Subject: New folding high chair

We need a folding baby high chair for parents in flats, who feed a child beside the sofa as well as at the dining table and then put the chair away. It is for children of 6 to 36 months, up to 15 kg. We expect to sell 40,000 a year at a middle price.

In use, with the back upright, it may take up 1,000 by 650 mm of floor and stand 1,200 mm high. Folded, with its tray on, it must be no deeper than 400 mm. It may weigh 11 kg. It should roll on hard floors and be parked by foot.

The seat's surface should go down to 450 mm or lower, and rise at least 220 mm from its lowest setting in steps of 50 mm or less. The back and the leg rest should each lock at several angles over at least 60 degrees. The tray needs two positions at least 25 mm apart and must come off for washing. No release may need more than 40 N, yet no single one may fold the frame or let the seat drop.

It must carry 400 N on the seat, 200 N on the tray, 200 N on the footrest, 100 N backwards at the top of the back, and 100 N sideways at the front of an arm with the tray off. It must survive 500 drops of a 23 kg bag from 75 mm onto the seat. Empty, at any height, it must not tip forwards with 200 N on the middle of the footrest or 30 mm inside the tray's front edge. An unbuckled child pushing forwards with 150 N must not slide out under the tray.

EN 14988 applies. Leave no gap of 7 to 12 mm within a child's reach, and make harness straps at least 19 mm wide. Expect spilled food and daily wiping, indoors.

We and our suppliers cast, machine, press and weld metal, extrude, form tube and wire, mould plastics and rubber, plate, paint, and cut and sew upholstery. Catalogue hardware can be bought.

## Design

## Tipping sets the stance

The worst case is the empty chair at its lowest height, with the leg rest raised and 200 N on its ledge. The load then stands 106 mm ahead of the front axle: 200 N × 0.106 m = 21 N·m. About 98 N of chair acts an estimated 245 mm behind that axle and gives 24 N·m. The seat's hinge rod therefore sits 202 mm behind the height lock; less than 14 mm further forward would use up the margin, as the seat's own weight moves too.

The axles stand about 730 mm apart with the castors trailing. Each leg leans 24°.

## Choosing the frame, the height lock and the storage position

| Choice | Option | At the brief's limits | Result |
|---|---|---|---|
| Frame | Column on a rigid base | Needs a base about as long as this one, far over 400 mm when stored | Loses |
| | Four telescopic legs | 220 mm of rise needs 241 mm of stroke in each leg, and four locks set alike | Loses |
| | A-frame, seat sliding on the front legs | Two locks; the stance stays fixed | Chosen |
| Height lock | Friction clamp | 400 N × cos 24° = 365 N; with two greasy faces at 0.1 friction, 1,830 N of clamping | Loses |
| | Spring pin in a row of holes | 365 N on a 6 mm pin is 13 MPa in shear | Chosen |
| Seat when stored | Left level | The tray's front is 436 mm ahead of the hinge rod | Loses |
| | Tipped 66° | Lies along the legs | Chosen |

## Seven heights, with holes too small for a finger

The front leg is a 36 × 46 mm extrusion with a track in its inner face. A T-shaped shoe on each slider runs there, so no sleeve moves over the outside of the leg. Seven holes at 45 mm pitch give 270 mm along the leg, or 247 mm vertically in 41 mm steps. The holes are 6.5 mm, below the finger limit.

Squeezing a button under each slider draws its pin back 6 mm by a ramp. One pin still holds if only the other is released. It bears on a 2.2 mm track floor: 365 / (6 × 2.2) = 28 MPa.

## Keeping the spreading load off the thumb buttons

With 400 N on the seat at its top height, each castor carries about 86 N of it, 363 mm behind the hub: 31 N·m tries to spread the legs. A button's lug at 37.5 mm radius would see 830 N. Instead, two tubes in each rear hub meet ribs in the front hub at 24 mm radius: 31 / (2 × 0.024) = 650 N each. The buttons keep the frame from folding. Both must be pressed before it swings through 45°, where they lock again.

The seat tips on a 16 mm steel brace. A thumb button in each armrest locks it, in use and folded.

## Letting a child doze

The back turns on a 12 mm rod. An 8 mm cross bar drops into one of five notches at 40 mm radius, 17.5° apart. With 100 N at the top, 100 × 430 / 40 / 2 = 538 N reaches each end. Over 10 mm from ear to notch, that bends the bar to 107 MPa, against 235 MPa yield. A wire rod links bar and handle. A cord could lift the bar but could not push it home.

The leg rest has three positions 35° apart, each held by a blade in both cheeks. The ledge load puts about 385 N on each blade at 45 mm radius.

## Tray and restraint

The latch housing's ends slide in channels in the armrests, so the tray cannot tip off. Two latches enter windows 30 mm apart, and the liner unclips for washing. A fixed crotch post and two side bolsters leave about 100 × 135 mm for each leg, but only 90 mm of height under the latches' paddles. The harness has five 25 mm straps.

## Rolling and parking

The front wheels are 90 mm and the rear castors 45 mm. A foot lever lifts a peg between teeth inside each front wheel. The peg's other end runs in the foot moulding, which takes the braking force instead of the lever's rivet.

## Making 40,000 a year

This volume pays for moulds and an extrusion die. One coil spring design serves all the locks, ten springs to a chair.

| Pieces | Material | Process | What it asks of the shape |
|---|---|---|---|
| Front legs | 6063-T6 | Extrude, saw, drill, powder-coat | Constant section, holes in one face |
| Rear frame | 6063-T6 | Bend soft, age, drill, powder-coat | One 75 mm radius, holes after bending |
| Foot, seat base, backrest, leg rest | PP | Mould with side slides | Open ribbed backs, draft |
| Tray, liner, latch housing, post, handle, armrest covers, wheels | PP; TPE tyres | Mould; overmould the tyres | Thin ribs, a bead to key the tyre |
| Hubs, sliders, caps, armrests, recline fittings, castor brackets, travel stops | PA6-GF30 | Mould; drill cross holes in sliders and brackets | Cored bosses, one main pull |
| Buttons, latches, shoes, brakes | Acetal | Mould | Hollow bodies, clean sliding faces |
| Axles, lock pins | C10C steel | Cold-head, groove the axles, zinc-plate | Heads and collars that can be upset |
| Brace, spacers, hinge rod | S235 steel | Saw, drill and tap where needed, zinc-plate | Stock sections |
| Cross bar, pull rod | S235 steel | Cut or bend wire, zinc-plate | Open eyes |
| Springs | 304 stainless | Coil | Closed ends |
| Pad | PU leather, foam, fabric | Form faces, die-cut, sew | Open undersides, pleated gussets |

Bought parts are the castors with 11 × 22 mm stems, buckle, webbing, slides, elastic, rivets, screws, washers, bushes and clips. The wall straps and their anchors are bought as a kit.

## Order of assembly

1. Build shoe, button, pin, spring and cap into each slider; screw the covers to the armrests.
2. Fit the recline lock to the backrest, and the post, buttons and leg rest to the seat base.
3. Join seat, back, armrests and sliders on the rod and brace; add pad and harness.
4. Close each hub pair over its spring and button, rivet it, and rivet it to a front leg with the upper stop.
5. Feed the legs over the shoes; rivet on the lower stops and foot.
6. Rivet on the rear frame and castor brackets; push in the castors.
7. Fit brakes and wheels. Slide on the tray last.

## Check against the brief

| Target | Verdict |
|---|---|
| 1,000 × 650 × 1,200 mm in use | Met: about 890 long at worst (lowest, leg rest raised), 572 wide, 1,052 high |
| Folded depth 400 mm | Estimated 363 mm with the front legs upright, 384 mm standing on all its wheels; to be measured |
| 11 kg | Estimated 10.0 kg, over my own aim of 9.1 kg; to be weighed |
| Seat at 450 mm or lower, 220 mm rise, steps to 50 mm | Met: 402, 247 and 41 mm |
| Back and leg rest, 60° each | Met: 70° each, in five and three positions |
| Tray positions 25 mm apart, removable | Met: 30 mm |
| Releases to 40 N | Springs give at most 21 N; friction to be tested |
| No single release folds the frame or drops the seat | Met: locks on both sides |
| Seat, 400 N | Estimated 42 MPa in the hubs, 102 MPa in the brace; to be tested |
| Tray, 200 N | Estimated 30 MPa in the armrests; to be tested |
| Footrest, 200 N | To be tested: local pressure at the leg rest's slots is near PP's yield, so blades and slots need more bearing area first |
| Back, 100 N | Cross bar 107 MPa; whole back to be tested |
| Arm sideways, 100 N | To be tested: estimated 70 MPa, but 39 mm of flex; the armrest's post must be stiffened unless it springs back fully |
| 500 drops | Not yet met: hubs at an estimated 101 MPa, or 113 if the foam absorbs nothing, against about 110. They need thicker sections, worked out for 500 blows and then drop-tested; this adds weight |
| No forward tipping | 21 against 24 N·m on the footrest, 19 on the tray; to be tested |
| Child cannot slide out | Post at about 3 MPa under 150 N; opening to be probed |
| EN 14988, finger gaps | To be tested |
| Straps 19 mm | Met: 25 mm |
| Child of 6 to 36 months, 15 kg | Weighs 147 N, within the 400 N on the seat; fit of seat and harness to be tried at both ages |
| Rolling, parking, wiping | Provided for; to be tested in use |
| Middle price | Not costed; to be worked out from suppliers' prices before release |

Some trade-offs remain. The empty chair tips before it feels the full 100 N on its back or arm, so those tests need the frame held. Its stability backwards and sideways must be worked out at the top height, with the back upright and reclined and the castors turned under the chair, and tested to EN 14988; should it fall short, the wheels must stand further out, at a cost in floor space. Folded, the chair stands on wheels only 81 mm apart, so it should lean against a wall. A child could still pull it over, so the box also holds two short 25 mm webbing straps, each with a buckle and a wall anchor. They close round the two sides of the rear frame, below the hubs, so that the chair can't swing out on one strap. Their hold against a child's pull is to be tested. At the two lowest heights the raised leg rest meets the rear crossbar, so the seat must be lifted before it is tipped. Drops at the lowest height may leave the brace bent by about 1 mm. That stays open: it needs a thicker wall, sized so that repeated blows don't bend it further.

The model that follows doesn't have the thicker hubs and brace, the larger leg rest blades or the wall straps yet, and its stance is unproven backwards and sideways. All these, and the hold of the wall straps, must be settled before it is released.

design.py (build123d, millimetres) builds the pieces and their assembly, and ends with product, the parts list, where each made piece names the folder of its shop programs. Part 1 of 3:

FILE: design.py
"""Folding high chair: an A-frame on wheels and castors, with a seat that slides, reclines and tips flat, a leg rest, a harness and a tray.

Mouldings are drawn with their pull along Z. Pieces at the sides are drawn for the right side, X to the rear, Y up and Z outward.
"""
from functools import cache
from math import asin, cos, degrees, radians, sin, tan

from build123d import *


DRAFT, WALL, RIB, PLAY = 0.6, 3, 2, 0.2
SMALL_PILOT, SMALL_HOLE, SMALL_BOSS = 2.8, 3.8, 7  # for 3.5 mm tapping screws
LARGE_PILOT, LARGE_HOLE, LARGE_BOSS = 3.3, 4.5, 8.4  # for 4.2 mm tapping screws
BLIND_HOLE, LEG_GRIP, FRAME_GRIP = 5, 12.7, 4.8  # for 4.8 mm blind rivets
SPRING_D, SPRING_WIRE, SPRING_COILS, SPRING_FREE, SPRING_FITTED = 11, 1, 9, 42, 32  # one spring for all locks
BUTTON_D, BUTTON_STROKE, BUTTON_SEAT, BUTTON_GUIDE, LUG, BLADE = 22, 5, 29, 7.7, 4, (22, 40, 4)  # thumb buttons, and the blade beside them: from, to, thick

# Frame
LEAN, FOLD = 24, 45  # each leg from the vertical, and the swing of the rear frame
FRONT_REACH, REAR_REACH = 845, 795  # along the legs, from the hub to the axle and to the rear crossbar
HUB_X, HUB_R, HUB_HALF, HUB_WEB, HUB_DISH = 249, 47, 21, 17.5, 15
LEG_OFFSET, NECK, SPIGOT = 24, 115, 65  # the legs pass beside the pivot and sit on spigots
HUB_STOP_R, HUB_STOP_AT, HUB_STOP_ROOT, HUB_TUBE_D, NECK_HIGH, NECK_WALL = 27, 338, 5, 24.6, 15, 4
NECK_RIB = 85  # the neck's cross rib, so far from the fold button's well that no finger is trapped
FRONT_TIE, FRONT_TIE_ANGLE, REAR_TIE, REAR_TIE_AT = 18, 62, 48, 14.5  # ribs that carry the necks' inner walls on inside the discs
FOLD_BUTTON_R, FOLD_BUTTON_AT, FOLD_SEAT, FOLD_LUG = 62, 248, 12, (19, 30, 14)  # in the rear hub's neck; its lug: from, to, wide
LEG_X, LEG_WIDTH, LEG_DEPTH, LEG_CORNER, LEG_WALL = 246, 36, 46, 3, 1.8
LIP, TRACK, TRACK_SLOT = 2.2, 5, 16  # the track in the leg's inner face
HEIGHTS, HEIGHT_PITCH, FIRST_HOLE, PIN_D, PIN_HOLE = 7, 45, 117, 6, 6.5  # holes too small for a child's finger
FOOT_RISE, FOOT_BEND, STUB_X, STUB_WIDTH, STUB_LENGTH, TREAD = 110, 65, 164, 20, 45, (96, 10)
FOOT_FIT = 0.5  # play of the foot's spigots in the legs, from front to rear
REAR_X, REAR_WIDTH, REAR_DEPTH, REAR_CORNER, REAR_WALL, REAR_BEND = 252, 25, 45, 8, 1.5, 75
REAR_RIVET, BRACKET_RIVETS, BRACKET_HOLE, BRACKET_GRIP = 30, (9, 46), 5.2, 52  # below the tube's end; degrees round the bend
WHEEL_R, WHEEL_WIDTH, WHEEL_X, RIM_R = 45, 21, 275.5, 38
WHEEL_TEETH, TEETH_R, TOOTH_POINT = 12, 26.8, 2.2  # inside the rim
AXLE_D, AXLE_LENGTH, AXLE_HEAD, AXLE_GROOVE = 8, 82, (14, 2.5), (7, 77.7, 0.95)  # groove for an E-clip DIN 6799 7
BEARER_IN, BEARER_OUT, BEARER_TOP, BEARER_BACK = 205, 255, 35, -52  # the boxes behind the foot's corners
BRAKE_PIVOT, BRAKE_ARM, BRAKE_ON, BRAKE_SWING = 38, 23, 127, 22  # when on, the arm is square to the spoke and can't be cammed out
BRAKE_WIDTH, BRAKE_THICK, PEDAL, PEDAL_ANGLE, PEG_D, PEG = 16, 4, 35, 25, 8, 12
DETENT_R, DETENT_AT, DETENT_D, DETENT, FINGER, FINGER_ROOT = 27, 100, 3, 1.1, 5, 26  # a spring finger snaps the brake on and off
BUSH_D, BUSH, WAVE = 10, 5, 0.6  # the brake's pivot bush, and the working height of its wave spring
CASTOR_D, CASTOR_WIDTH, CASTOR_TREAD, CASTOR_HEIGHT, CASTOR_TRAIL, STEM_D, STEM = 45, 48, 15, 55, 18, 11, 22  # standard stem 11 x 22, with its spring ring

# Slider, from the lock pin
SLIDER_X, SLIDER_DEEP, BOSS_R, CAP_DEEP, CAP_SCREW = 175, 49.5, 27, 10, 20.5
FLARE, SLIDER_TOP, SLIDER_BOTTOM, SLIDER_END, QUADRANT_R, QUADRANT = 50, 80, -34.5, 212, 100, 4
BRACE_AT, BRACE_D, BRACE_WALL, BRACE_SCREW, BRACE_PILOT = (90, -23), 16, 1.5, 213, 3.4  # the seat tips on the brace
HINGE_AT, ROD_D, ROD_LENGTH, ROD_BOSS = (202, 12), 12, 424, 18.6  # so far back that 200 N on the ledge doesn't tip the lowered chair
ROD_THREAD = (6, 16, 20)  # M6 at both ends of the hinge rod: its depth, and the drill's
TILT, TILT_BUTTON_R, TILT_BUTTON_AT = 90 - LEAN, 118, 32  # folded, the seat lies along the legs
SHOE_TOP, SHOE_TAIL, SHOE_SCREWS, SHOE_NECK, SHOE_FLOAT, STOP_LENGTH, STOP_RIVET = 55, 130, (27, 47), 15, 0.8, 61.5, 49.5
COLLAR_D, COLLAR, COLLAR_AT, PIN_TIP, PIN_TAIL = 13, 3, 28, 37, 35
SQUEEZE, PIN_STROKE, SQUEEZE_WIDTH, SQUEEZE_BOTTOM = 10, 6, 24, -37

# Armrest, from the hinge rod
ARM_X, ARM_WIDTH, ARM_TOP, ARM_HEIGHT, ARM_FRONT, ARM_COVER, ARM_RIB, CHANNEL_WALL, RAMP = 183, 22, 185, 40, -326, 2.5, 2.5, 4.5, 12
ARM_SCREWS, CUP = ((-79, -14.5), (-79, 79), (-75, 133), (-158, 165), (-240, 157), (-303, 157)), (12.4, 4)  # the cover's cups key it in

# Seat, from the hinge rod
SEAT_HALF, PAN, SHOULDER, DECK, SEAT_FRONT, SEAT_REAR = 139, 14, 3.5, -27, -263, -10  # the deck's ribs bear on the brace
SEAT_WALL, SEAT_BOTTOM, SEAT_RIB_X, SEAT_RIB_Y = 4, -67, (24, 109.6), (-160, -130, -78, -38)  # side walls and ribs
SIDE_IN, SIDE_OUT, SIDE_TOP, SIDE_FRONT, SIDE_REAR, SIDE_EDGE = 135.3, 163, 140, -205, -74, 8  # the bolsters beside the child's thighs
KNEE_AT, KNEE_R, KNEE_RIVET, ANVIL = (-274, 11), 9, 8, 30
REST_LEAN, REST_STEP, REST_STEPS, REST_LOCK_R, REST_LOCK_ANGLE = 8, 35, 3, 45, 36
REST_HALF, REST_TOP, REST_LENGTH, REST_FACE, REST_BACK, CHEEK = 143.4, 10, 199, 6, -31, 4
LEDGE_HALF, LEDGE_THICK, LEDGE_REACH, LEDGE_SLOPE = 125, 34, 50, 15
CROTCH_Y, CROTCH_SIZE, CROTCH_HEIGHT, CROTCH_TAPER, CROTCH_SCREW, CROTCH_SLOT_Y = -210, (56, 34), 112, 2.4, 33.5, -180
PEG_AT, KEY_D = (-55, -8), 12  # keys the recline fitting to the seat base

# Backrest, from the hinge rod: X across, Y up the back, Z out of the shell's face
BACK_LEAN, RECLINE_STEP, RECLINE_STEPS = 15, 17.5, 5
BACK_DEEP, BACK_BOTTOM, WING_BOTTOM, EAR_HALF, EAR = 40, 28, 61, 143.5, 4
SHROUD_R, SHROUD_ANGLE = 58, 80  # the ears cover the recline tracks at every angle
BAR_D, BAR_R, BAR_LIFT, BAR_SPARE, BAR_HALF = 8, 40, 9, 1.3, 159  # lifted, the bar has this to spare on both sides
FITTING_X, FITTING_DEEP = 144, 19
HANDLE_AT, HANDLE_SIZE, HANDLE_DEEP, HANDLE_SCREW, HANDLE_EYE, HANDLE_SEAT = 335, (100, 70), 15.5, (30, 42), 14, 26
WIRE_D, EYE_R, EYE_ANGLE, EYE_TAIL = 4, 6, 220, 6

# Pad and harness
SKIN, LINING, HEM, BORDER, BACK_PAD, SEAT_PAD, FLAP_PAD, SHEET_FOAM = 1.5, 0.5, 8, 12, 18, 18, 14, 8
GUSSET_BEND, TAB, TAB_WINDOW, TAB_NECK, TAB_HEAD, TAB_DROP = 3, (20, 1), (18, 22), 6, 14, 9  # elastic tabs button the pad to the shells
BACK_TABS, SEAT_TABS, FLAP_TABS = ((95, 150), (95, 350)), ((70, -235), (70, -58)), ((56, -85),)
PAD_HALF, FLAP_TOP, FLAP_BOTTOM, FLAP_CORNER, WING_TOP, WING_END = 134, 8, -109, 45, 50, 25
PAD_ROWS = [  # edge x, edge y, height of the wing, seam x, seam y
    (163, -14, 44, 138, -14), (173, 24, 45, 136, 24), (186, 60, 46, 129, 60), (190, 98, 47, 119, 98), (181, 136, 47, 112, 136), (174, 174, 45, 94, 174),
    (177, 212, 42, 91, 212), (185, 250, 38, 104, 250), (189, 288, 31, 123, 286), (186, 324, 25, 152, 320), (173, 358, 22, 154, 349),
    (150, 385, 21, 135, 371), (118, 409, 21, 107, 392), (81, 427, 21, 73, 408), (41, 439, 21, 37, 419), (0, 442, 21, 0, 422)]
SLIT, SHOULDER_X, SHOULDER_SLOTS, WAIST_AT, QUILT, QUILT_X, QUILT_TOP, CREASE = (34, 4.5), 58, (257, 297), (88, 70), 1.2, 61, 205, 116
SLOT, SLIDE = (27, 3.6), (20, 32, 5)  # a strap's anchor is longer and thicker than the slot in the shell
WEBBING, WEBBING_THICK, STRAP_TURN, STRAP_BEND, STRAP_TAIL, SHOULDER_RUN = 25, 1.2, 9, 2.4, 8, 139
SHOULDER_SPARE, WAIST_FOLD = 165, 60  # webbing behind the shell, let out to go round the child
BUCKLE_R, TONGUE_BAR, STRAP_RETURN, CROTCH_SPARE = 20, 44, 26, 38  # the buckle lies behind the crotch post

# Tray, from the line of its latches at the foot of its skirt
TRAY_AT, TRAY_HALF, TRAY_FRONT, TRAY_REAR, TRAY_BELLY, TRAY_HEIGHT, TRAY_WALL = (-266, 175), 251, -170, 140, 65, 44, 2.5
TRAY_WAIST, TRAY_WING = 58, (200, 158)  # its wings narrow, so that no finger is pinched against the legs
RIM, WELL, LINER, LINER_WELL, CUP_AT, CUP_D, TAB_WIDTH, TAB_NOTCH = 18, 18, 1.8, 14, (-160, -10), 90, 40, 22
TRAY_STEP, TRAY_OFF, GUIDE_AT, GUIDE_SIZE = 30, 130, 34, (17, 40)
RUNNER_GAP, RUNNER_FRONT, RUNNER_REAR = 13, -100, 86  # the two runners on each armrest stand too wide apart to trap a finger
HOUSING_FRONT, HOUSING_REAR, HOUSING_BOTTOM, HOUSING_TOP = -25, 55, -8, 6.5
HOUSING_SCREWS = [(x, y) for x in (-160, 0, 160) for y in (-15.5, 42)]
LATCH_WIDTH, LATCH_HEIGHT, LATCH_STROKE, PADDLE, PADDLE_THICK, PADDLE_DROP = 12, 11.5, 6, (25, 118), 4, 47

# Worked out
SLOPE = tan(radians(DRAFT))
HUB_Z = WHEEL_R + FRONT_REACH * cos(radians(LEAN)) - LEG_OFFSET * sin(radians(LEAN))
LEG_LENGTH, REAR_LENGTH = FRONT_REACH - NECK - FOOT_RISE, REAR_REACH - NECK
TRAVEL = (HEIGHTS - 1) * HEIGHT_PITCH
TRACK_FLOOR = LIP + TRACK - LEG_WIDTH / 2
VOID_FROM, VOID_TO, VOID_DEPTH = TRACK_FLOOR + LIP, LEG_WIDTH / 2 - LEG_WALL, LEG_DEPTH - 2 * LEG_WALL
STOPS = (FIRST_HOLE - SHOE_TOP - PLAY, FIRST_HOLE + TRAVEL + SHOE_TAIL + PLAY)
LEG_RIVETS = (STOPS[0] - STOP_RIVET, STOPS[1] + STOP_RIVET)
BRACKET_HOLES = [(REAR_X - REAR_BEND * (1 - sin(radians(a))), REAR_BEND * (1 - cos(radians(a)))) for a in BRACKET_RIVETS]
CASTOR_X = BRACKET_HOLES[1][0]
CROSSBAR_Z = WHEEL_R + (FRONT_REACH - REAR_REACH) * cos(radians(LEAN))
RECLINE, REST_SWING = (RECLINE_STEPS - 1) * RECLINE_STEP, (REST_STEPS - 1) * REST_STEP
SPACER_LENGTH, BRACE_LENGTH = ARM_X - ARM_COVER - FITTING_X - FITTING_DEEP, 2 * (SLIDER_X + SLIDER_DEEP - WALL - 0.5)
QUADRANT_Z = ARM_X + ARM_WIDTH + 0.5 - SLIDER_X
SEAT_BRACE = (BRACE_AT[0] - HINGE_AT[0], BRACE_AT[1] - HINGE_AT[1])
POST_FROM = SEAT_BRACE[0] - BRACE_AT[0] * cos(radians(TILT)) - BRACE_AT[1] * sin(radians(TILT)) + BOSS_R  # folded, the post meets the slider's boss
TILT_BUTTON = Pos(SEAT_BRACE) * Rot(Z=TILT_BUTTON_AT) * Pos(TILT_BUTTON_R)
KNEE_BUTTON_R = REST_LOCK_R + (BLADE[0] + BLADE[1]) / 2
KNEE_BUTTON = Pos(KNEE_AT) * Rot(Z=REST_LOCK_ANGLE - 90) * Pos(KNEE_BUTTON_R)
FOLD_BUTTON = Rot(Z=FOLD_BUTTON_AT) * Pos(FOLD_BUTTON_R)
CHEEK_X, REST_SHOULDER = REST_HALF - CHEEK, REST_FACE - HEM + 0.9
PAD_EDGE = PAN + SEAT_PAD - 2
SIDE_PAD = (SIDE_IN + (PAD_EDGE - SEAT_BOTTOM) * SLOPE - SHEET_FOAM, SIDE_OUT - (PAD_EDGE - SEAT_BOTTOM) * SLOPE)
HOUSING_HALF, HOUSING_FLOOR = ARM_X + ARM_WIDTH - CHANNEL_WALL - 0.5, HOUSING_BOTTOM + TRAY_WALL
BACK_SLITS, BACK_SLOTS = ([*[Pos(s * SHOULDER_X, y) * Rot(Z=-s * turn) for s in (-1, 1) for y in SHOULDER_SLOTS],
                           *[Pos(s * WAIST_AT[0], WAIST_AT[1]) * Rot(Z=90) for s in (-1, 1)]] for turn in (0, STRAP_TURN))
STRAP_Z = BACK_PAD + WEBBING_THICK / 2 + 2 * STRAP_BEND
STRAP_DROP = STRAP_Z - 2 * STRAP_BEND + HEM + STRAP_TAIL
SHOULDER_STRAP = [SHOULDER_SPARE, 90, STRAP_DROP, 90, SHOULDER_RUN - STRAP_BEND, 180, STRAP_RETURN]  # straights and bends in turn
WAIST_STRAP = [WAIST_FOLD, 180, WAIST_FOLD, -180, WAIST_FOLD, 90, STRAP_DROP, 90, WAIST_AT[0] - TONGUE_BAR - STRAP_BEND, 180, STRAP_RETURN]
BUCKLE_BAR = (Rot(X=90 - BACK_LEAN) * Pos(0, WAIST_AT[1] - BUCKLE_R - 7, PAN + STRAP_Z - STRAP_BEND)).position
CROTCH_RUN = (BUCKLE_BAR.Y - CROTCH_SLOT_Y - STRAP_BEND) / cos(radians(BACK_LEAN))
LACING = [CROTCH_SPARE, -90, 3.2, -90, 1.6, 90, 3.2, 90]  # over one bar of the anchor and under the next
CROTCH_STRAP = [*LACING, BUCKLE_BAR.Z + CROTCH_RUN * sin(radians(BACK_LEAN)) + 3.6, 90 + BACK_LEAN, CROTCH_RUN, 180, STRAP_RETURN]
KNEE_GUSSET = [11, 90, 17.6, 90 - REST_LEAN, 2.5, 90, 5]
HIP_GUSSET = [21, 180, 13, -90 - BACK_LEAN, 7]  # a pleat that opens as the back reclines
MIN, MID, MAX = Align.MIN, Align.CENTER, Align.MAX


def level(z):
    return Plane.XY.offset(z)


def polar(radius, angle):
    return radius * cos(radians(angle)), radius * sin(radians(angle))


def span(x0, x1, y0, y1):
    """The corners of a rectangle."""
    return (x0, y0), (x1, y0), (x1, y1), (x0, y1)


def across(*right):
    """The corners of an outline that is symmetric about Y, from those on its right."""
    return *right, *((-x, y) for x, y in reversed(right))


def drafted(amount, angle=DRAFT, mode=Mode.ADD):
    """Extrudes the last sketch along Z with draft: it narrows away from the sketch."""
    for prism in extrude(amount=amount, dir=(0, 0, 1), mode=Mode.PRIVATE).solids():
        root = prism.faces().sort_by(Axis.Z)[0 if amount > 0 else -1]
        sides = [face for face in prism.faces() if abs(face.normal_at().Z) < 0.5]
        add(prism.draft(sides, Plane(root.center(), z_dir=(0, 0, amount)), angle), mode=mode)


def core_pin(d, depth):
    """Sinks a drafted hole along Z at each location; d is its mouth."""
    Cone(d / 2, d / 2 - abs(depth) * SLOPE, abs(depth), rotation=(0 if depth > 0 else 180, 0, 0), align=(MID, MID, MIN), mode=Mode.SUBTRACT)


def left(piece):
    return mirror(piece, Plane.YZ)


def keyhole(toe, more):
    """A thumb button and the toe beside it, seen along its stroke."""
    with BuildSketch() as outline:
        Circle(BUTTON_D / 2 + more)
        Rectangle(toe[1] + more, toe[2] + 2 * more, align=(MAX, MID))
    return outline.sketch


def thumb_button(toe, seat):
    """The hollow head holds the spring; the lug on its toe is the bolt. Z is 0 at the toe's shoulder, and the spring stands on -seat."""
    start, end, wide = toe
    top, skirt = SPRING_FITTED + WALL - seat, BUTTON_STROKE - seat
    with BuildPart() as button:
        for z in (top, skirt):
            with BuildSketch():
                Circle(BUTTON_D / 2)
            drafted(z)
        fillet(button.edges().group_by(Axis.Z)[-1], 2.5)
        for x, z in ((-BUTTON_D / 2 + WALL, max(skirt, -10)), (-start, LUG)):
            with BuildSketch():
                Polygon(*span(-end, x, -wide / 2, wide / 2), align=None)
            drafted(z)
        with Locations((0, 0, skirt)):
            core_pin(BUTTON_D - 5, top - WALL - skirt)
    return button.part


def make_lock_button():  # for the leg rest and the seat; its blade fits slots that no finger enters
    with BuildPart() as button:
        add(thumb_button(BLADE, BUTTON_SEAT))
        with BuildSketch(level(SPRING_FITTED - BUTTON_SEAT)):  # a stem through the spring runs in its seat, so that the button can't cock
            with PolarLocations(0, 2, angular_range=180):
                Rectangle(7.9, 2.4)
        drafted(-SPRING_FITTED - 4)
    return button.part


def make_fold_button():
    start, end, wide = FOLD_LUG
    with BuildPart() as button:
        add(thumb_button(FOLD_LUG, FOLD_SEAT))
        for to, z in ((-BUTTON_D / 2 - 1, -WALL), (-start - WALL, LUG - WALL)):
            with BuildSketch(level(BUTTON_STROKE - FOLD_SEAT)):
                Polygon(*span(WALL - end, to, 3.5 - wide / 2, wide / 2 - 3.5), align=None)
            drafted(z + FOLD_SEAT - BUTTON_STROKE, mode=Mode.SUBTRACT)
        with BuildSketch(level(SPRING_FITTED - FOLD_SEAT)):  # centres the spring
            Rectangle(7.9, WALL)
        drafted(-20)
    return button.part


# ---- Frame


def hub_disc():
    with BuildPart() as disc:
        with BuildSketch(Plane.XZ) as section:
            Polygon((HUB_R, PLAY), (HUB_R - 0.3, HUB_HALF), (12, HUB_HALF), (9.5, HUB_DISH), (4.1, HUB_DISH), (4.25, PLAY), (7.2, PLAY), (7.4, HUB_DISH - WALL),
                    (11.5, HUB_DISH - WALL), (14, HUB_WEB), (HUB_R - WALL - 0.3, HUB_WEB), (HUB_R - WALL, PLAY), align=None)
            fillet(section.vertices().group_by(Axis.Y)[-1].sort_by(Axis.X)[-1], 9)
            fillet(section.vertices().filter_by_position(Axis.Y, HUB_WEB - 0.1, HUB_WEB + 0.1).sort_by(Axis.X)[-1], 6)
        revolve(axis=Axis.Z)
    return disc.part


def hub_neck(depth, low, high, corner, inward):
    """The arm from the disc to the leg, cored from the chair's inside."""
    with BuildPart() as neck:
        for z in (low, high):
            with BuildSketch(level(PLAY)):
                Polygon(*span(-LEG_OFFSET - depth / 2, -LEG_OFFSET + depth / 2, -NECK, -20), align=None)
            drafted(z - PLAY)
        closed, cored = (high, low) if inward < 0 else (low, high)
        fillet(neck.edges().filter_by(Axis.Y).filter_by_position(Axis.Z, closed - 0.1, closed + 0.1), corner)
        with BuildPart(mode=Mode.SUBTRACT) as pockets:
            with BuildSketch(level(cored)):
                for y0, y1 in ((WALL - NECK, -NECK_RIB - RIB), (-NECK_RIB, -20 - WALL)):
                    Polygon(*span(-LEG_OFFSET - depth / 2 + NECK_WALL, -LEG_OFFSET + depth / 2 - NECK_WALL, y0, y1), align=None)
            drafted(closed - cored + inward * WALL)
            fillet(pockets.edges().filter_by(Axis.Y).group_by(Axis.Z)[0 if inward > 0 else -1], max(corner - WALL, 1))
        Cylinder(HUB_R - WALL / 2, 2 * HUB_HALF, mode=Mode.SUBTRACT)
        with BuildSketch(level(PLAY)):  # room for the other disc
            Circle(HUB_R + 0.5)
        drafted(-HUB_HALF - 1, -DRAFT, Mode.SUBTRACT)
    return neck.part

def hub_spigot(depth, web, mouth, corner, rivet):
    """The ribbed plug in the leg's end, riveted through its web."""
    way = 1 if mouth > web else -1
    with BuildPart() as spigot:
        for z in (web, mouth):
            with BuildSketch(level(PLAY)):
                Polygon(*span(-LEG_OFFSET - depth / 2, -LEG_OFFSET + depth / 2, -NECK - SPIGOT, 1 - NECK), align=None)
            drafted(z - PLAY)
        fillet(spigot.edges().filter_by(Axis.Y).filter_by_position(Axis.Z, web - 0.1, web + 0.1), corner)
        with BuildPart(mode=Mode.SUBTRACT) as pockets:
            with BuildSketch(level(mouth)):
                for y0, y1 in ((WALL - SPIGOT, -43), (-41, -1)):
                    Polygon(*span(-LEG_OFFSET - depth / 2 + WALL, -LEG_OFFSET + depth / 2 - WALL, y0 - NECK, y1 - NECK), align=None)
            drafted(web - mouth + way * 3.2)
            fillet(pockets.edges().filter_by(Axis.Y).group_by(Axis.Z)[0 if way > 0 else -1], max(corner - WALL, 1))
        with Locations((-LEG_OFFSET, -NECK - rivet)):
            Hole(BLIND_HOLE / 2)
    return spigot.part


def make_front_hub():
    leg = LEG_X - HUB_X
    clear = degrees(asin((HUB_TUBE_D / 2 - 0.3) / HUB_STOP_R))
    tube, lug = 2 * LEAN - HUB_STOP_AT, 180 + 2 * LEAN - FOLD_BUTTON_AT  # where the rear hub has them when open
    start, end, wide = FOLD_LUG
    with BuildPart() as hub:
        add(hub_disc())
        add(hub_neck(LEG_DEPTH, leg - LEG_WIDTH / 2, leg + LEG_WIDTH / 2, LEG_CORNER, -1))
        add(hub_spigot(VOID_DEPTH - PLAY, leg + VOID_FROM + 0.1, leg + VOID_TO - 0.1, 1, LEG_RIVETS[0]))
        with BuildPart():  # ribs from boss to rim that stop the rear hub's tubes, open and folded
            with BuildSketch(level(HUB_WEB + 0.3)):
                for angle, beyond in ((tube + clear, MIN), (tube - FOLD - clear, MAX)):
                    with PolarLocations(HUB_STOP_ROOT, 2, angle):
                        Rectangle(HUB_R - WALL + 0.5 - HUB_STOP_ROOT, WALL, align=(MIN, beyond))
                for turn in (tube, tube + 180):  # arcs that back them
                    SlotArc(Edge.make_circle(HUB_STOP_R - 7, start_angle=turn + clear + 4, end_angle=turn + 176 - FOLD - clear), RIB + 0.5)
                with BuildSketch():  # the block that takes the fold button's lug
                    Polygon((0, 0), polar(2 * HUB_R, tube - FOLD - clear - 2), polar(2 * HUB_R, tube + clear - 178), align=None)
                    with Locations(((LEG_DEPTH - NECK_WALL) / 2 - LEG_OFFSET, WALL / 2 - HUB_R)):  # ties the neck's inner wall to the block
                        Rectangle(FRONT_TIE, NECK_WALL, rotation=FRONT_TIE_ANGLE, align=(MIN, MID))
                    Circle(HUB_R - WALL + 0.4, mode=Mode.INTERSECT)
                    Circle(FOLD_BUTTON_R - end - 3.5, mode=Mode.SUBTRACT)
            drafted(PLAY - HUB_WEB - 0.3)
            with Locations((0, 0, HUB_DISH - 1)):  # they pass under the dish for the rivet's head
                Cylinder(12, HUB_HALF, align=(MID, MID, MIN), mode=Mode.SUBTRACT)
        with BuildSketch(level(PLAY)):  # a notch for open and one for folded; between them the lug rides on a rib
            with PolarLocations(FOLD_BUTTON_R - (start + end) / 2, 2, lug, -FOLD, endpoint=True):
                Rectangle(end - start + 0.6, wide + 0.4)
            with PolarLocations(FOLD_BUTTON_R - start - 1.5, 2, lug + 9, -FOLD - 18, endpoint=True):
                Rectangle(5, 7)
            for radius, length in ((FOLD_BUTTON_R - end + 1.5, 5), (FOLD_BUTTON_R - start - 1.5, 10)):
                with PolarLocations(radius, 1, lug - FOLD / 2):
                    Rectangle(5, length)
        drafted(HUB_WEB - PLAY, mode=Mode.SUBTRACT)
    return hub.part


def make_rear_hub():
    leg = HUB_X - REAR_X  # its Z points into the chair
    inside, face = REAR_WIDTH / 2 - REAR_WALL - 0.1, leg - REAR_WIDTH / 2
    with BuildPart() as hub:
        add(hub_disc())
        add(hub_neck(REAR_DEPTH, face, NECK_HIGH, REAR_CORNER, 1))
        add(hub_spigot(REAR_DEPTH - 2 * REAR_WALL - PLAY, leg + inside, leg - inside + 4.5, REAR_CORNER - REAR_WALL, REAR_RIVET))
        with BuildSketch(level(HUB_WEB + 0.3)):  # ribs from the tubes to the rim, and the walls round the button's toe
            with PolarLocations(HUB_STOP_R, 2, HUB_STOP_AT):
                Rectangle(WALL, 2 * HUB_R)
                Rectangle(HUB_R, WALL, align=(MIN, MID))
            with Locations(FOLD_BUTTON):
                add(keyhole(FOLD_LUG, WALL + 0.5))
                with Locations((0, REAR_TIE_AT)):  # ties the neck's inner wall to the disc's web
                    Rectangle(REAR_TIE, WALL, align=(MAX, MID))
            with PolarLocations(12, 1, FOLD_BUTTON_AT):
                Rectangle(FOLD_BUTTON_R - FOLD_LUG[1] - 14, WALL, align=(MIN, MID))
            Circle(HUB_R - WALL + 0.4, mode=Mode.INTERSECT)
        drafted(PLAY - HUB_WEB - 0.3)
        with BuildSketch(level(HUB_WEB + 1)):  # two stop tubes
            with PolarLocations(HUB_STOP_R, 2, HUB_STOP_AT):
                Circle(HUB_TUBE_D / 2)
        drafted(-HUB_WEB - 15)
        with Locations((0, 0, -14)), PolarLocations(HUB_STOP_R, 2, HUB_STOP_AT):
            core_pin(HUB_TUBE_D - 5.5, HUB_WEB + 14)
        with BuildPart():  # the button's well in the neck
            with BuildSketch(level(face + WALL)), Locations(FOLD_BUTTON):
                add(keyhole(FOLD_LUG, WALL + 0.5))
            drafted(NECK_HIGH - face - WALL)
            Cylinder(HUB_R - WALL / 2, 2 * HUB_HALF, mode=Mode.SUBTRACT)
            with BuildSketch(level(PLAY)):
                Circle(HUB_R + 0.5)
            drafted(-HUB_HALF - 1, -DRAFT, Mode.SUBTRACT)
        with BuildSketch(level(FOLD_SEAT)), Locations(FOLD_BUTTON):
            add(keyhole(FOLD_LUG, 0.1))
        drafted(face - FOLD_SEAT, -DRAFT, Mode.SUBTRACT)
        with BuildSketch(level(FOLD_SEAT)):
            with Locations(FOLD_BUTTON):
                add(keyhole(FOLD_LUG, 0))
            Circle(HUB_R - WALL - 0.5, mode=Mode.INTERSECT)
        drafted(HUB_WEB - FOLD_SEAT, mode=Mode.SUBTRACT)
    return hub.part


def make_spring():
    with BuildPart() as spring:
        Cylinder(SPRING_D / 2, SPRING_FITTED, align=(MID, MID, MIN))
        Hole(SPRING_D / 2 - SPRING_WIRE)
    return spring.part


def leg_section():
    with BuildSketch() as section:
        RectangleRounded(LEG_DEPTH, LEG_WIDTH, LEG_CORNER)
        with Locations((0, VOID_FROM)):
            RectangleRounded(VOID_DEPTH, VOID_TO - VOID_FROM, 0.5, align=(MID, MIN), mode=Mode.SUBTRACT)
        with Locations((0, TRACK_FLOOR)):
            RectangleRounded(VOID_DEPTH, TRACK, 0.5, align=(MID, MAX), mode=Mode.SUBTRACT)
            Rectangle(TRACK_SLOT, LEG_WIDTH, align=(MID, MAX), mode=Mode.SUBTRACT)
    return section.sketch


LEG_HOLES = [(FIRST_HOLE + k * HEIGHT_PITCH, PIN_HOLE) for k in range(HEIGHTS)] + [(down, BLIND_HOLE) for down in LEG_RIVETS]


def make_front_leg():
    with BuildPart() as leg:
        with BuildSketch(Plane.XZ):
            add(leg_section())
        extrude(amount=LEG_LENGTH)
        for down, d in LEG_HOLES:
            with Locations((0, -down, TRACK_FLOOR)):
                Cylinder(d / 2, 3 * LIP, mode=Mode.SUBTRACT)
    return leg.part


def foot_outline(inset):
    with BuildSketch() as outline:
        for half, mode in ((LEG_WIDTH / 2 - inset, Mode.ADD), (inset - LEG_WIDTH / 2, Mode.SUBTRACT)):
            with Locations((0, -half)):
                RectangleRounded(2 * (LEG_X + half), 4 * FOOT_RISE, FOOT_BEND + half, align=(MID, MIN), mode=mode)
        Polygon(*span(-2 * LEG_X, 2 * LEG_X, -FOOT_RISE, FOOT_RISE - inset), align=None, mode=Mode.INTERSECT)
    return outline.sketch


def bearer_outline(inset):
    """The boxes that carry the axles and the brakes."""
    with BuildSketch() as outline:
        Polygon((BEARER_IN, -10), (BEARER_OUT, -10), (BEARER_OUT, BEARER_TOP), (BEARER_IN + 14, BEARER_TOP), (BEARER_IN, 22.5), align=None)
        if inset:
            offset(amount=-inset, kind=Kind.INTERSECTION)
        mirror(about=Plane.YZ)
    return outline.sketch


def foot_side_holes():
    """Holes for axle, leg rivet and brake rivet, and the slots for the brake's peg and finger, on the right."""
    with BuildPart() as holes:
        with BuildSketch(Plane.ZY.offset(-BEARER_IN + 1)):
            Circle(AXLE_D / 2 + 0.1)
        extrude(amount=-2 * FOOT_RISE)
        with BuildSketch(Plane.ZY.offset(-BEARER_OUT + 5)):
            with Locations((-BRAKE_PIVOT, 0)):
                Circle(2.6)
                SlotArc(Edge.make_circle(BRAKE_ARM, start_angle=180 - BRAKE_ON - BRAKE_SWING, end_angle=180 - BRAKE_ON), PEG_D + 0.4)
                SlotArc(Edge.make_circle(DETENT_R + 0.6, start_angle=179 - DETENT_AT, end_angle=181 - DETENT_AT + BRAKE_SWING), DETENT_D + 1.8)
                with PolarLocations(DETENT_R - DETENT_D / 2, 1, 180 - DETENT_AT + BRAKE_SWING / 2):  # the hump that lifts the brake's finger
                    Polygon((-1, -4.6), (DETENT, -2.7), (DETENT, 2.7), (-1, 4.6), align=None, mode=Mode.SUBTRACT)
        extrude(amount=-2 * FOOT_RISE)
        with BuildSketch(Plane.ZY.offset(-LEG_X - VOID_FROM + 1)):
            with Locations((0, FOOT_RISE + LEG_LENGTH - LEG_RIVETS[1])):
                Circle(BLIND_HOLE / 2)
        extrude(amount=-2 * FOOT_RISE)
    return holes.part


def make_front_foot():
    back, plug = -LEG_DEPTH / 2, (VOID_DEPTH - FOOT_FIT) / 2
    x0, x1 = LEG_X + VOID_FROM + 0.1, LEG_X + VOID_TO - 0.1
    with BuildPart() as foot:
        with BuildSketch(level(back)):
            add(foot_outline(0))
        drafted(LEG_DEPTH)
        fillet(foot.edges().group_by(Axis.Z)[-1].filter_by_position(Axis.Y, -FOOT_RISE, FOOT_RISE - 5), LEG_CORNER + 1)
        for z in (9, BEARER_BACK):
            with BuildSketch(level(back)):
                add(bearer_outline(0))
            drafted(z - back)
        with BuildSketch(level(-plug)):  # spigots
            Polygon(*span(x0, x1, FOOT_RISE - 2, FOOT_RISE + SPIGOT), align=None)
            mirror(about=Plane.YZ)
        drafted(2 * plug)
        with BuildPart():  # stubs
            with BuildSketch(level(back)):
                with GridLocations(2 * STUB_X, 0, 2, 1), Locations((0, -STUB_LENGTH)):
                    RectangleRounded(STUB_WIDTH, STUB_LENGTH - 12, 2, align=(MID, MIN))
            drafted(LEG_DEPTH + 1)
            split(bisect_by=Plane((0, -LEG_WIDTH / 2 - 0.5, back), z_dir=(0, 1, 1)))
        with BuildSketch(level(back)):  # the open, ribbed back
            add(foot_outline(WALL))
            with Locations((BEARER_IN, 0), (-BEARER_IN - FOOT_BEND, 0)):
                Rectangle(FOOT_BEND, 2 * BEARER_TOP, align=(MIN, MID), mode=Mode.SUBTRACT)
            with GridLocations(58, 0, 7, 1):
                Rectangle(RIB, 2 * LEG_WIDTH, mode=Mode.SUBTRACT)
            with Locations((0, 78)):
                Rectangle(4 * LEG_X, RIB, mode=Mode.SUBTRACT)
            with GridLocations(2 * x0 + WALL, 0, 2, 1), Locations((0, 78)):
                Rectangle(RIB, FOOT_RISE, align=(MID, MIN), mode=Mode.SUBTRACT)
        drafted(LEG_DEPTH - WALL, mode=Mode.SUBTRACT)
        with BuildSketch(level(BEARER_BACK)):
            add(bearer_outline(3.25))
        drafted(6 - BEARER_BACK, mode=Mode.SUBTRACT)
        with BuildSketch(level(6)):
            add(bearer_outline(4))
            add(foot_outline(3.5), mode=Mode.INTERSECT)
        drafted(14, mode=Mode.SUBTRACT)
        with BuildSketch(level(-plug)):
            for y0, y1 in ((0.5, 30), (32, SPIGOT - WALL)):
                Polygon(*span(x0 + WALL, x1 - WALL, FOOT_RISE + y0, FOOT_RISE + y1), align=None)
            mirror(about=Plane.YZ)
        drafted(2 * plug - WALL, mode=Mode.SUBTRACT)
        with BuildSketch(level(back)):
            with GridLocations(2 * STUB_X, 0, 2, 1):
                Polygon(*span(WALL - STUB_WIDTH / 2, STUB_WIDTH / 2 - WALL, WALL - STUB_LENGTH, -LEG_WIDTH / 2 - 1), align=None)
        drafted(LEG_DEPTH + 1 - WALL, mode=Mode.SUBTRACT)
        for sunk in (0, 1):  # tread patch
            with BuildSketch(level(-back - sunk)), Locations((0, 2)):
                Ellipse(TREAD[0] - 2 * sunk, TREAD[1] - sunk)
        loft(mode=Mode.SUBTRACT)
        add([foot_side_holes(), foot_side_holes().mirror(Plane.YZ)], mode=Mode.SUBTRACT)
    return foot.part


def make_rear_frame():
    with BuildPart() as frame:
        with BuildLine():
            FilletPolyline((-REAR_X, REAR_LENGTH), (-REAR_X, 0), (REAR_X, 0), (REAR_X, REAR_LENGTH), radius=REAR_BEND)
        with BuildSketch(Plane.XZ.offset(-REAR_LENGTH)):
            with Locations((-REAR_X, 0)):
                RectangleRounded(REAR_WIDTH, REAR_DEPTH, REAR_CORNER)
                RectangleRounded(REAR_WIDTH - 2 * REAR_WALL, REAR_DEPTH - 2 * REAR_WALL, REAR_CORNER - REAR_WALL, mode=Mode.SUBTRACT)
        sweep()
        with Locations(*[(s * x, y) for x, y in BRACKET_HOLES for s in (-1, 1)]):
            Hole(BRACKET_HOLE / 2)
        with Locations((0, REAR_LENGTH - REAR_RIVET)):  # through the inner walls only
            Cylinder(BLIND_HOLE / 2, 2 * REAR_X, rotation=(0, 90, 0), mode=Mode.SUBTRACT)
    return frame.part


SADDLE = Pos(0, CROSSBAR_Z - CASTOR_HEIGHT) * Rot(Z=LEAN)  # the rear crossbar, as the bracket sees it


def stem_socket(length=STEM + 1):
    with BuildPart() as socket:
        with BuildSketch(Plane.XZ.offset(-STEM - 1)):
            Circle(STEM_D / 2)
        extrude(amount=length)
    return socket.part


def make_castor_bracket(drilled=True):
    inside, bottom = REAR_DEPTH / 2 + 0.1, -22
    (low_x, low_y), (_, high_y) = BRACKET_HOLES
    low_x -= CASTOR_X
    side = Plane(SADDLE * Plane.ZY.location)
    with BuildPart() as bracket:
        for z in (16, low_x - 9):
            with BuildSketch(Plane(SADDLE)) as channel:
                Polygon(*across((BRACKET_GRIP / 2, bottom), (BRACKET_GRIP / 2, 35), (inside, 35), (inside, bottom + 3.4)), align=None)
                fillet(channel.vertices().group_by(Axis.Y)[0], 4.5)
            drafted(z)
        with BuildPart(mode=Mode.INTERSECT):
            with BuildSketch(side):
                Polygon((7, high_y), (15, -8), (15, bottom - 1), (-26, bottom - 1), (low_x - 4, low_y - 6), (low_x, low_y + 7.5), (-20, 13), (-7, high_y),
                        align=None)
                with Locations((0, high_y), (low_x, low_y)):
                    Circle(7.8)
            extrude(amount=REAR_DEPTH, both=True)
            with BuildSketch(side):  # the rear cheek rises to the inside of the bend
                with Locations((REAR_X - REAR_BEND - CASTOR_X, REAR_BEND)):
                    SlotArc(Edge.make_circle(REAR_BEND - 6, start_angle=BRACKET_RIVETS[0] - 89, end_angle=BRACKET_RIVETS[1] - 90), REAR_WIDTH - 12)
            extrude(amount=-REAR_DEPTH)
        with BuildSketch(Plane(SADDLE)):  # the web under the tube
            Polygon(*span(-inside - 1, inside + 1, bottom + 1, 4.6), align=None)
        extrude(amount=WALL / 2, both=True)
        with BuildSketch(Plane.XZ):
            Circle(STEM_D / 2 + WALL)
        extrude(amount=-STEM - 1 - WALL)
        add(stem_socket(), mode=Mode.SUBTRACT)
        if drilled:
            with BuildSketch(side):
                with Locations((0, high_y), (low_x, low_y)):
                    Circle(BRACKET_HOLE / 2)
            extrude(amount=REAR_DEPTH, both=True, mode=Mode.SUBTRACT)
    return bracket.part


RIM_SECTION = [(RIM_R + out, s * z) for s in (-1, 1) for out, z in ((1, 1), (0, 2), (-0.2, WHEEL_WIDTH / 2))[::s]]  # a bead keys the tyre


def make_wheel():
    half, hub = WHEEL_WIDTH / 2, BEARER_OUT + PLAY - WHEEL_X
    with BuildPart() as wheel:
        with BuildSketch(Plane.XZ):
            Polygon((4.25, hub), (7, hub), (7.3, half - 7), (11, half - 7), (12, half - WALL), (RIM_R - WALL - 0.2, half - WALL), (RIM_R - WALL, -half),
                    *RIM_SECTION, (9.5, half), (8.5, half - 4), (4.25, half - 4), (4.1, -7), align=None)
        revolve(axis=Axis.Z)
        with BuildSketch(level(half - WALL + 0.3)):  # pointed teeth, with parallel gaps for the brake's peg
            Circle(RIM_R - WALL + 1)
            Circle(TEETH_R, mode=Mode.SUBTRACT)
            with PolarLocations(RIM_R, WHEEL_TEETH):
                Rectangle(2 * (RIM_R - TEETH_R + 2), PEG_D + 1, mode=Mode.SUBTRACT)
            with PolarLocations(TEETH_R + TOOTH_POINT, WHEEL_TEETH):
                Polygon((0, PEG_D / 2), (-4, PEG_D / 2 + 2.4), (-4, -PEG_D / 2 - 2.4), (0, -PEG_D / 2), align=None, mode=Mode.SUBTRACT)
        drafted(WALL - 0.3 - WHEEL_WIDTH)
        with BuildSketch(level(half - 5)):  # spokes
            with PolarLocations(6.5, WHEEL_TEETH, 180 / WHEEL_TEETH):
                Rectangle(TEETH_R - 6, RIB, align=(MIN, MID))
        drafted(-half)
        with BuildSketch(level(half - 5)):
            with PolarLocations(11, WHEEL_TEETH, 180 / WHEEL_TEETH):
                Rectangle(TEETH_R - 10.5, RIB, align=(MIN, MID))
        extrude(amount=2.5)
        with Locations((0, 0, -half)), PolarLocations(RIM_R - WALL - 1.5, WHEEL_TEETH, 180 / WHEEL_TEETH):
            core_pin(4, WHEEL_WIDTH - WALL)
    return wheel.part


def make_tyre():
    with BuildPart() as tyre:
        with BuildSketch(Plane.XZ) as section:
            Polygon(*RIM_SECTION[::-1], (WHEEL_R - 0.8, -WHEEL_WIDTH / 2), (WHEEL_R, 0), (WHEEL_R - 0.8, WHEEL_WIDTH / 2), align=None)
            fillet(section.vertices().group_by(Axis.X)[-2], 4)
        revolve(axis=Axis.Z)
    return tyre.part


def make_axle():
    (head_d, head), (groove_d, groove_at, groove) = AXLE_HEAD, AXLE_GROOVE
    with BuildPart() as axle:
        Cylinder(head_d / 2, head, align=(MID, MID, MIN))
        Cylinder(AXLE_D / 2, AXLE_LENGTH, align=(MID, MID, MAX))
        chamfer(axle.edges().group_by(Axis.Z)[0] + axle.edges().group_by(Axis.Z)[-1], 0.5)
        with BuildSketch(level(-groove_at)):
            Circle(AXLE_D)
            Circle(groove_d / 2, mode=Mode.SUBTRACT)
        extrude(amount=-groove, mode=Mode.SUBTRACT)
    return axle.part


def make_brake():
    peg, tip = polar(BRAKE_ARM, BRAKE_ON + BRAKE_SWING), polar(DETENT_R, DETENT_AT)
    with BuildPart() as brake:
        with BuildSketch():
            for end in (peg, polar(PEDAL, PEDAL_ANGLE)):
                SlotCenterPoint((end[0] / 2, end[1] / 2), end, BRAKE_WIDTH)
            Polygon(*span(tip[0] - DETENT_D, FINGER_ROOT, tip[1] - FINGER / 2, tip[1] + FINGER / 2), align=None)
            Polygon(*span(FINGER_ROOT, FINGER_ROOT + 6, 12, tip[1] + FINGER / 2), align=None)
        extrude(amount=BRAKE_THICK / 2, both=True)
        Cylinder(BUSH_D / 2 + 4, BUSH - WAVE)
        Hole(BUSH_D / 2 + 0.15)
        for way in (-1, 1):
            with BuildSketch():  # the peg: one end meets the wheel's teeth, the other runs in the foot
                with Locations(peg):
                    Circle(PEG_D / 2)
            drafted(way * PEG)
            with Locations((*peg, way * PEG)):
                core_pin(PEG_D / 2, way * (1.5 - PEG))
            with BuildSketch(), Locations(tip):
                Circle(DETENT_D / 2)
            drafted(way * 5.5)
            with BuildSketch(Plane.XY.rotated((0, 0, PEDAL_ANGLE))):
                with Locations((PEDAL - 4, BRAKE_WIDTH / 2 - 1)):
                    SlotOverall(20, 3.5)
            drafted(way * PEG)
    return brake.part


# ---- Height slider and armrest


def slider_outline():
    """The arm that carries the brace, and the hinge rod on its end."""
    cradle = HINGE_AT[1] - ROD_BOSS / 2
    with BuildSketch() as outline:
        Polygon((0, -20), (BRACE_AT[0] - 15, SLIDER_BOTTOM), (BRACE_AT[0] + 15, SLIDER_BOTTOM), (SLIDER_END, cradle - 18), (SLIDER_END, cradle), (145, cradle),
                (54, 38), (50, SLIDER_TOP), (21, SLIDER_TOP), (0, FLARE), align=None)
        fillet(outline.vertices().group_by(Axis.X)[-1], 5)
    return outline.sketch

def make_slider(drilled=True):
    web, lip = SLIDER_DEEP - WALL, QUADRANT_Z + QUADRANT
    along = Plane.XY.rotated((0, 0, -LEAN))
    shoe_screws = [polar(up, 90 - LEAN) for up in SHOE_SCREWS]
    with BuildPart() as slider:
        with BuildSketch(level(QUADRANT_Z)):
            add(slider_outline())
            Circle(BOSS_R)
        drafted(SLIDER_DEEP - QUADRANT_Z)
        with BuildSketch(level(QUADRANT_Z)):
            Circle(BOSS_R)
        drafted(-QUADRANT_Z)
        with BuildSketch(level(SLIDER_DEEP)):  # the step that rings the boss beside the leg
            Rectangle(BOSS_R + 1, 3 * BOSS_R, align=(MAX, MID))
            Circle(BOSS_R - 1, mode=Mode.SUBTRACT)
        drafted(-5, mode=Mode.SUBTRACT)
        with BuildSketch(Plane.YZ):
            Polygon((FLARE, SLIDER_DEEP), (SLIDER_TOP, lip), (SLIDER_TOP, SLIDER_DEEP), align=None)
        extrude(amount=HINGE_AT[0], both=True, mode=Mode.SUBTRACT)
        with BuildSketch(level(QUADRANT_Z)), Locations(BRACE_AT):  # the quadrant, with a slot for the seat in use and one for it folded
            Polygon((0, 0), polar(2 * QUADRANT_R, TILT_BUTTON_AT - 20), (0, 2 * QUADRANT_R), polar(2 * QUADRANT_R, 120), align=None)
            Circle(QUADRANT_R, mode=Mode.INTERSECT)
            with PolarLocations(TILT_BUTTON_R - (BLADE[0] + BLADE[1]) / 2, 2, TILT_BUTTON_AT, TILT, endpoint=True):
                Rectangle(BLADE[1] - BLADE[0] + 1.2, BLADE[2] + 0.3, mode=Mode.SUBTRACT)
        drafted(QUADRANT)
        with BuildPart(mode=Mode.SUBTRACT):  # the hollow
            with BuildSketch(level(QUADRANT_Z)):
                offset(slider_outline(), -WALL, kind=Kind.INTERSECTION)
                Circle(BOSS_R, mode=Mode.SUBTRACT)
                with Locations(BRACE_AT):
                    Circle(BRACE_D / 2 + 3.4, mode=Mode.SUBTRACT)
                    Rectangle(BRACE_D, BRACE_D, align=(MID, MAX), mode=Mode.SUBTRACT)
                    Rectangle(RIB, 2 * SLIDER_TOP, align=(MID, MIN), mode=Mode.SUBTRACT)
                with Locations((45, -16), (130, 0), (170, 0)):
                    Rectangle(RIB, 3 * SLIDER_TOP / 2, mode=Mode.SUBTRACT)
            drafted(web - QUADRANT_Z)
            with BuildSketch(Plane.YZ):
                Polygon((FLARE - 1, web), (SLIDER_TOP, QUADRANT_Z), (SLIDER_TOP, web), align=None)
            extrude(amount=HINGE_AT[0], both=True, mode=Mode.SUBTRACT)
            with BuildSketch():
                Circle(BOSS_R - WALL)
                Polygon(*span(-SQUEEZE_WIDTH / 2 - 0.7, SQUEEZE_WIDTH / 2 + 0.7, SQUEEZE_BOTTOM, 0), align=None)
                with GridLocations(2 * CAP_SCREW + 2, 0, 2, 1):
                    SlotOverall(SMALL_BOSS + 2.5, SMALL_BOSS + 0.5, mode=Mode.SUBTRACT)
            drafted(web)
        with BuildSketch(level(web)):
            with Locations(*shoe_screws):
                Circle(LARGE_BOSS / 2)
        drafted(lip - 2.5 - web)
        with BuildSketch(along.offset(SLIDER_DEEP)):  # ribs that key the shoe and bear on the leg
            with GridLocations(SHOE_NECK + WALL, 0, 2, 1), Locations((0, 12)):
                Rectangle(WALL, 68)
        extrude(amount=LEG_X - LEG_WIDTH / 2 - SHOE_FLOAT - SLIDER_X - SLIDER_DEEP)
        with Locations(*[(*at, SLIDER_DEEP) for at in shoe_screws]):
            core_pin(LARGE_PILOT, lip - 0.5 - SLIDER_DEEP)
        with Locations((*BRACE_AT, QUADRANT_Z)):
            core_pin(BRACE_D + 0.5, web - QUADRANT_Z)
        with GridLocations(2 * CAP_SCREW, 0, 2, 1):
            core_pin(SMALL_PILOT, 15)
        with BuildSketch(level(SLIDER_DEEP)):
            with GridLocations(2 * CAP_SCREW, 0, 2, 1):
                Circle(2.6)
        drafted(15 - SLIDER_DEEP, mode=Mode.SUBTRACT)
        with Locations((0, 0, SLIDER_DEEP)):
            Hole(PIN_HOLE / 2, WALL)
        if drilled:
            with Locations(Plane((*BRACE_AT, BRACE_SCREW - SLIDER_X), z_dir=(0, -1, 0))):
                Cylinder(LARGE_HOLE / 2, BRACE_D, align=(MID, MID, MIN), mode=Mode.SUBTRACT)
    return slider.part


def make_slider_cap():
    with BuildPart() as cap:
        with BuildSketch():
            Circle(BOSS_R - 1)
        drafted(-CAP_DEEP)
        fillet(cap.edges().group_by(Axis.Z)[0], 2.5)
        with BuildSketch():
            Circle(BOSS_R - 1 - WALL)
            with GridLocations(2 * CAP_SCREW, 0, 2, 1):
                Circle(5.8, mode=Mode.SUBTRACT)
        drafted(WALL - CAP_DEEP, mode=Mode.SUBTRACT)
        with BuildSketch(level(WALL - CAP_DEEP)):  # guides the spring
            Circle(SPRING_D / 2 + 2.6)
            Circle(SPRING_D / 2 + 0.4, mode=Mode.SUBTRACT)
        drafted(16)
        with BuildSketch(level(-CAP_DEEP)):
            with GridLocations(2 * CAP_SCREW, 0, 2, 1):
                Circle(3.7)
        drafted(CAP_DEEP - WALL, mode=Mode.SUBTRACT)
        with GridLocations(2 * CAP_SCREW, 0, 2, 1):
            Hole(SMALL_HOLE / 2)
        Hole(PIN_HOLE / 2)  # guides the pin's tail
    return cap.part


def make_height_button():
    back, slot, top = SLIDER_DEEP - WALL - 0.1, PIN_D / 2 + 0.2, 8
    touch, slope = -((COLLAR_D / 2) ** 2 - slot**2) ** 0.5, PIN_STROKE / SQUEEZE
    ramp = [(y, COLLAR_AT + slope * (y - touch)) for y in (top, -20)]  # draws the pin back by its collar
    with BuildPart() as button:
        with BuildSketch(level(back)):
            Polygon(*across((SQUEEZE_WIDTH / 2, SQUEEZE_BOTTOM), (SQUEEZE_WIDTH / 2, -21), (slot + 3.6, -21), (slot + 3.6, top)), align=None)
        drafted(0.5 - back)
        with BuildSketch(level(0.5)):
            Polygon(*across((SQUEEZE_WIDTH / 2 - WALL, SQUEEZE_BOTTOM + WALL), (SQUEEZE_WIDTH / 2 - WALL, -24), (slot + 0.45, -24), (slot + 0.45, top + 1)),
                    align=None)
        drafted(back - WALL - 0.5, mode=Mode.SUBTRACT)
        with BuildSketch(Plane.YZ):
            Polygon(*ramp, (-22, 0), (top + 1, 0), (top + 1, ramp[0][1]), align=None)
        extrude(amount=SQUEEZE_WIDTH, both=True, mode=Mode.SUBTRACT)
        with BuildSketch(level(back)):  # the pin in this slot ends the stroke both ways
            SlotCenterPoint((0, -SQUEEZE / 2), (0, 0), PIN_D + PLAY)
        extrude(amount=-WALL, mode=Mode.SUBTRACT)
    return button.part


def make_lock_pin():
    with BuildPart() as pin:
        with Locations((0, 0, -COLLAR - PIN_TAIL)):
            Cylinder(PIN_D / 2, PIN_TAIL + COLLAR + PIN_TIP, align=(MID, MID, MIN))
        chamfer(pin.edges().filter_by(GeomType.CIRCLE), 0.6)
        Cylinder(COLLAR_D / 2, COLLAR, align=(MID, MID, MAX))
    return pin.part


def track_block(y0, y1, face, back):
    """A T that fills the leg's track; Z is 0 at the leg's inner face."""
    with BuildPart() as block:
        for half, z in ((VOID_DEPTH / 2 - 0.7, LIP + SHOE_FLOAT), (SHOE_NECK / 2, face)):
            with BuildSketch(level(back)):
                Polygon(*span(-half, half, y0, y1), align=None)
            drafted(z - back)
    return block.part


def make_shoe():
    face, back = SLIDER_X + SLIDER_DEEP - LEG_X + LEG_WIDTH / 2, LIP + TRACK - SHOE_FLOAT
    with BuildPart() as shoe:
        add(track_block(-SHOE_TAIL, SHOE_TOP, face, back))
        with BuildSketch(level(face)):  # the tail that stands out under the slider
            with Locations((0, -66)):
                RectangleRounded(14.4, 36, 3)
            with Locations((0, -110)):
                Circle(6)
        drafted(-6, 5)
        with BuildSketch(level(back)):  # cored from the track's side
            for y0, y1 in ((WALL - SHOE_TAIL, -90), (-87, -45), (-42, SHOE_TOP - WALL)):
                Polygon(*span(-4.9, 4.9, y0, y1), align=None)
            Rectangle(TRACK_SLOT, PIN_HOLE + 2 * RIB, mode=Mode.SUBTRACT)
        drafted(face + WALL - back, mode=Mode.SUBTRACT)
        with BuildSketch(level(face + WALL)):
            with Locations((0, -66)):
                Rectangle(9, 30)
            with Locations((0, -110)):
                Circle(3.2)
        drafted(-6, 5, Mode.SUBTRACT)
        with Locations((0, 0, back)):
            core_pin(PIN_HOLE + PLAY, face - back)
        with Locations(*[(0, up) for up in SHOE_SCREWS]):
            Hole(LARGE_HOLE / 2)
    return shoe.part


def make_travel_stop():
    back = LIP + TRACK - 0.1
    with BuildPart() as stop:
        add(track_block(0, STOP_LENGTH, 0, back))
        with BuildSketch(level(back)):
            Polygon(*span(-5.5, 5.5, WALL, STOP_LENGTH - WALL), align=None)
            with Locations((0, STOP_RIVET)):
                Rectangle(TRACK_SLOT, BLIND_HOLE + 2 * RIB, mode=Mode.SUBTRACT)
        drafted(WALL - back, mode=Mode.SUBTRACT)
        with Locations((0, STOP_RIVET)):
            Hole(BLIND_HOLE / 2)
    return stop.part


def arm_outline():
    with BuildSketch() as outline:
        corners = {(-147, -57): 20, (-96, -57): 20, (21, -13): 12, (10, 42.5): 15, (-63, 42.5): 12, (-25, ARM_TOP): 40, (ARM_FRONT, ARM_TOP): 0,
                   (ARM_FRONT, ARM_TOP - ARM_HEIGHT): 12, (POST_FROM, ARM_TOP - ARM_HEIGHT): 40, (POST_FROM, 22): 30}
        Polygon(*corners, align=None)
        for corner, radius in corners.items():
            if radius:
                fillet(outline.vertices().sort_by_distance((*corner, 0))[0], radius)
    return outline.sketch


CHANNEL = (TRAY_AT[0] + HOUSING_REAR + 2 * PLAY, TRAY_AT[1] + HOUSING_BOTTOM - 2 * PLAY, TRAY_AT[1] + HOUSING_TOP + 2 * PLAY)  # its end, floor and roof
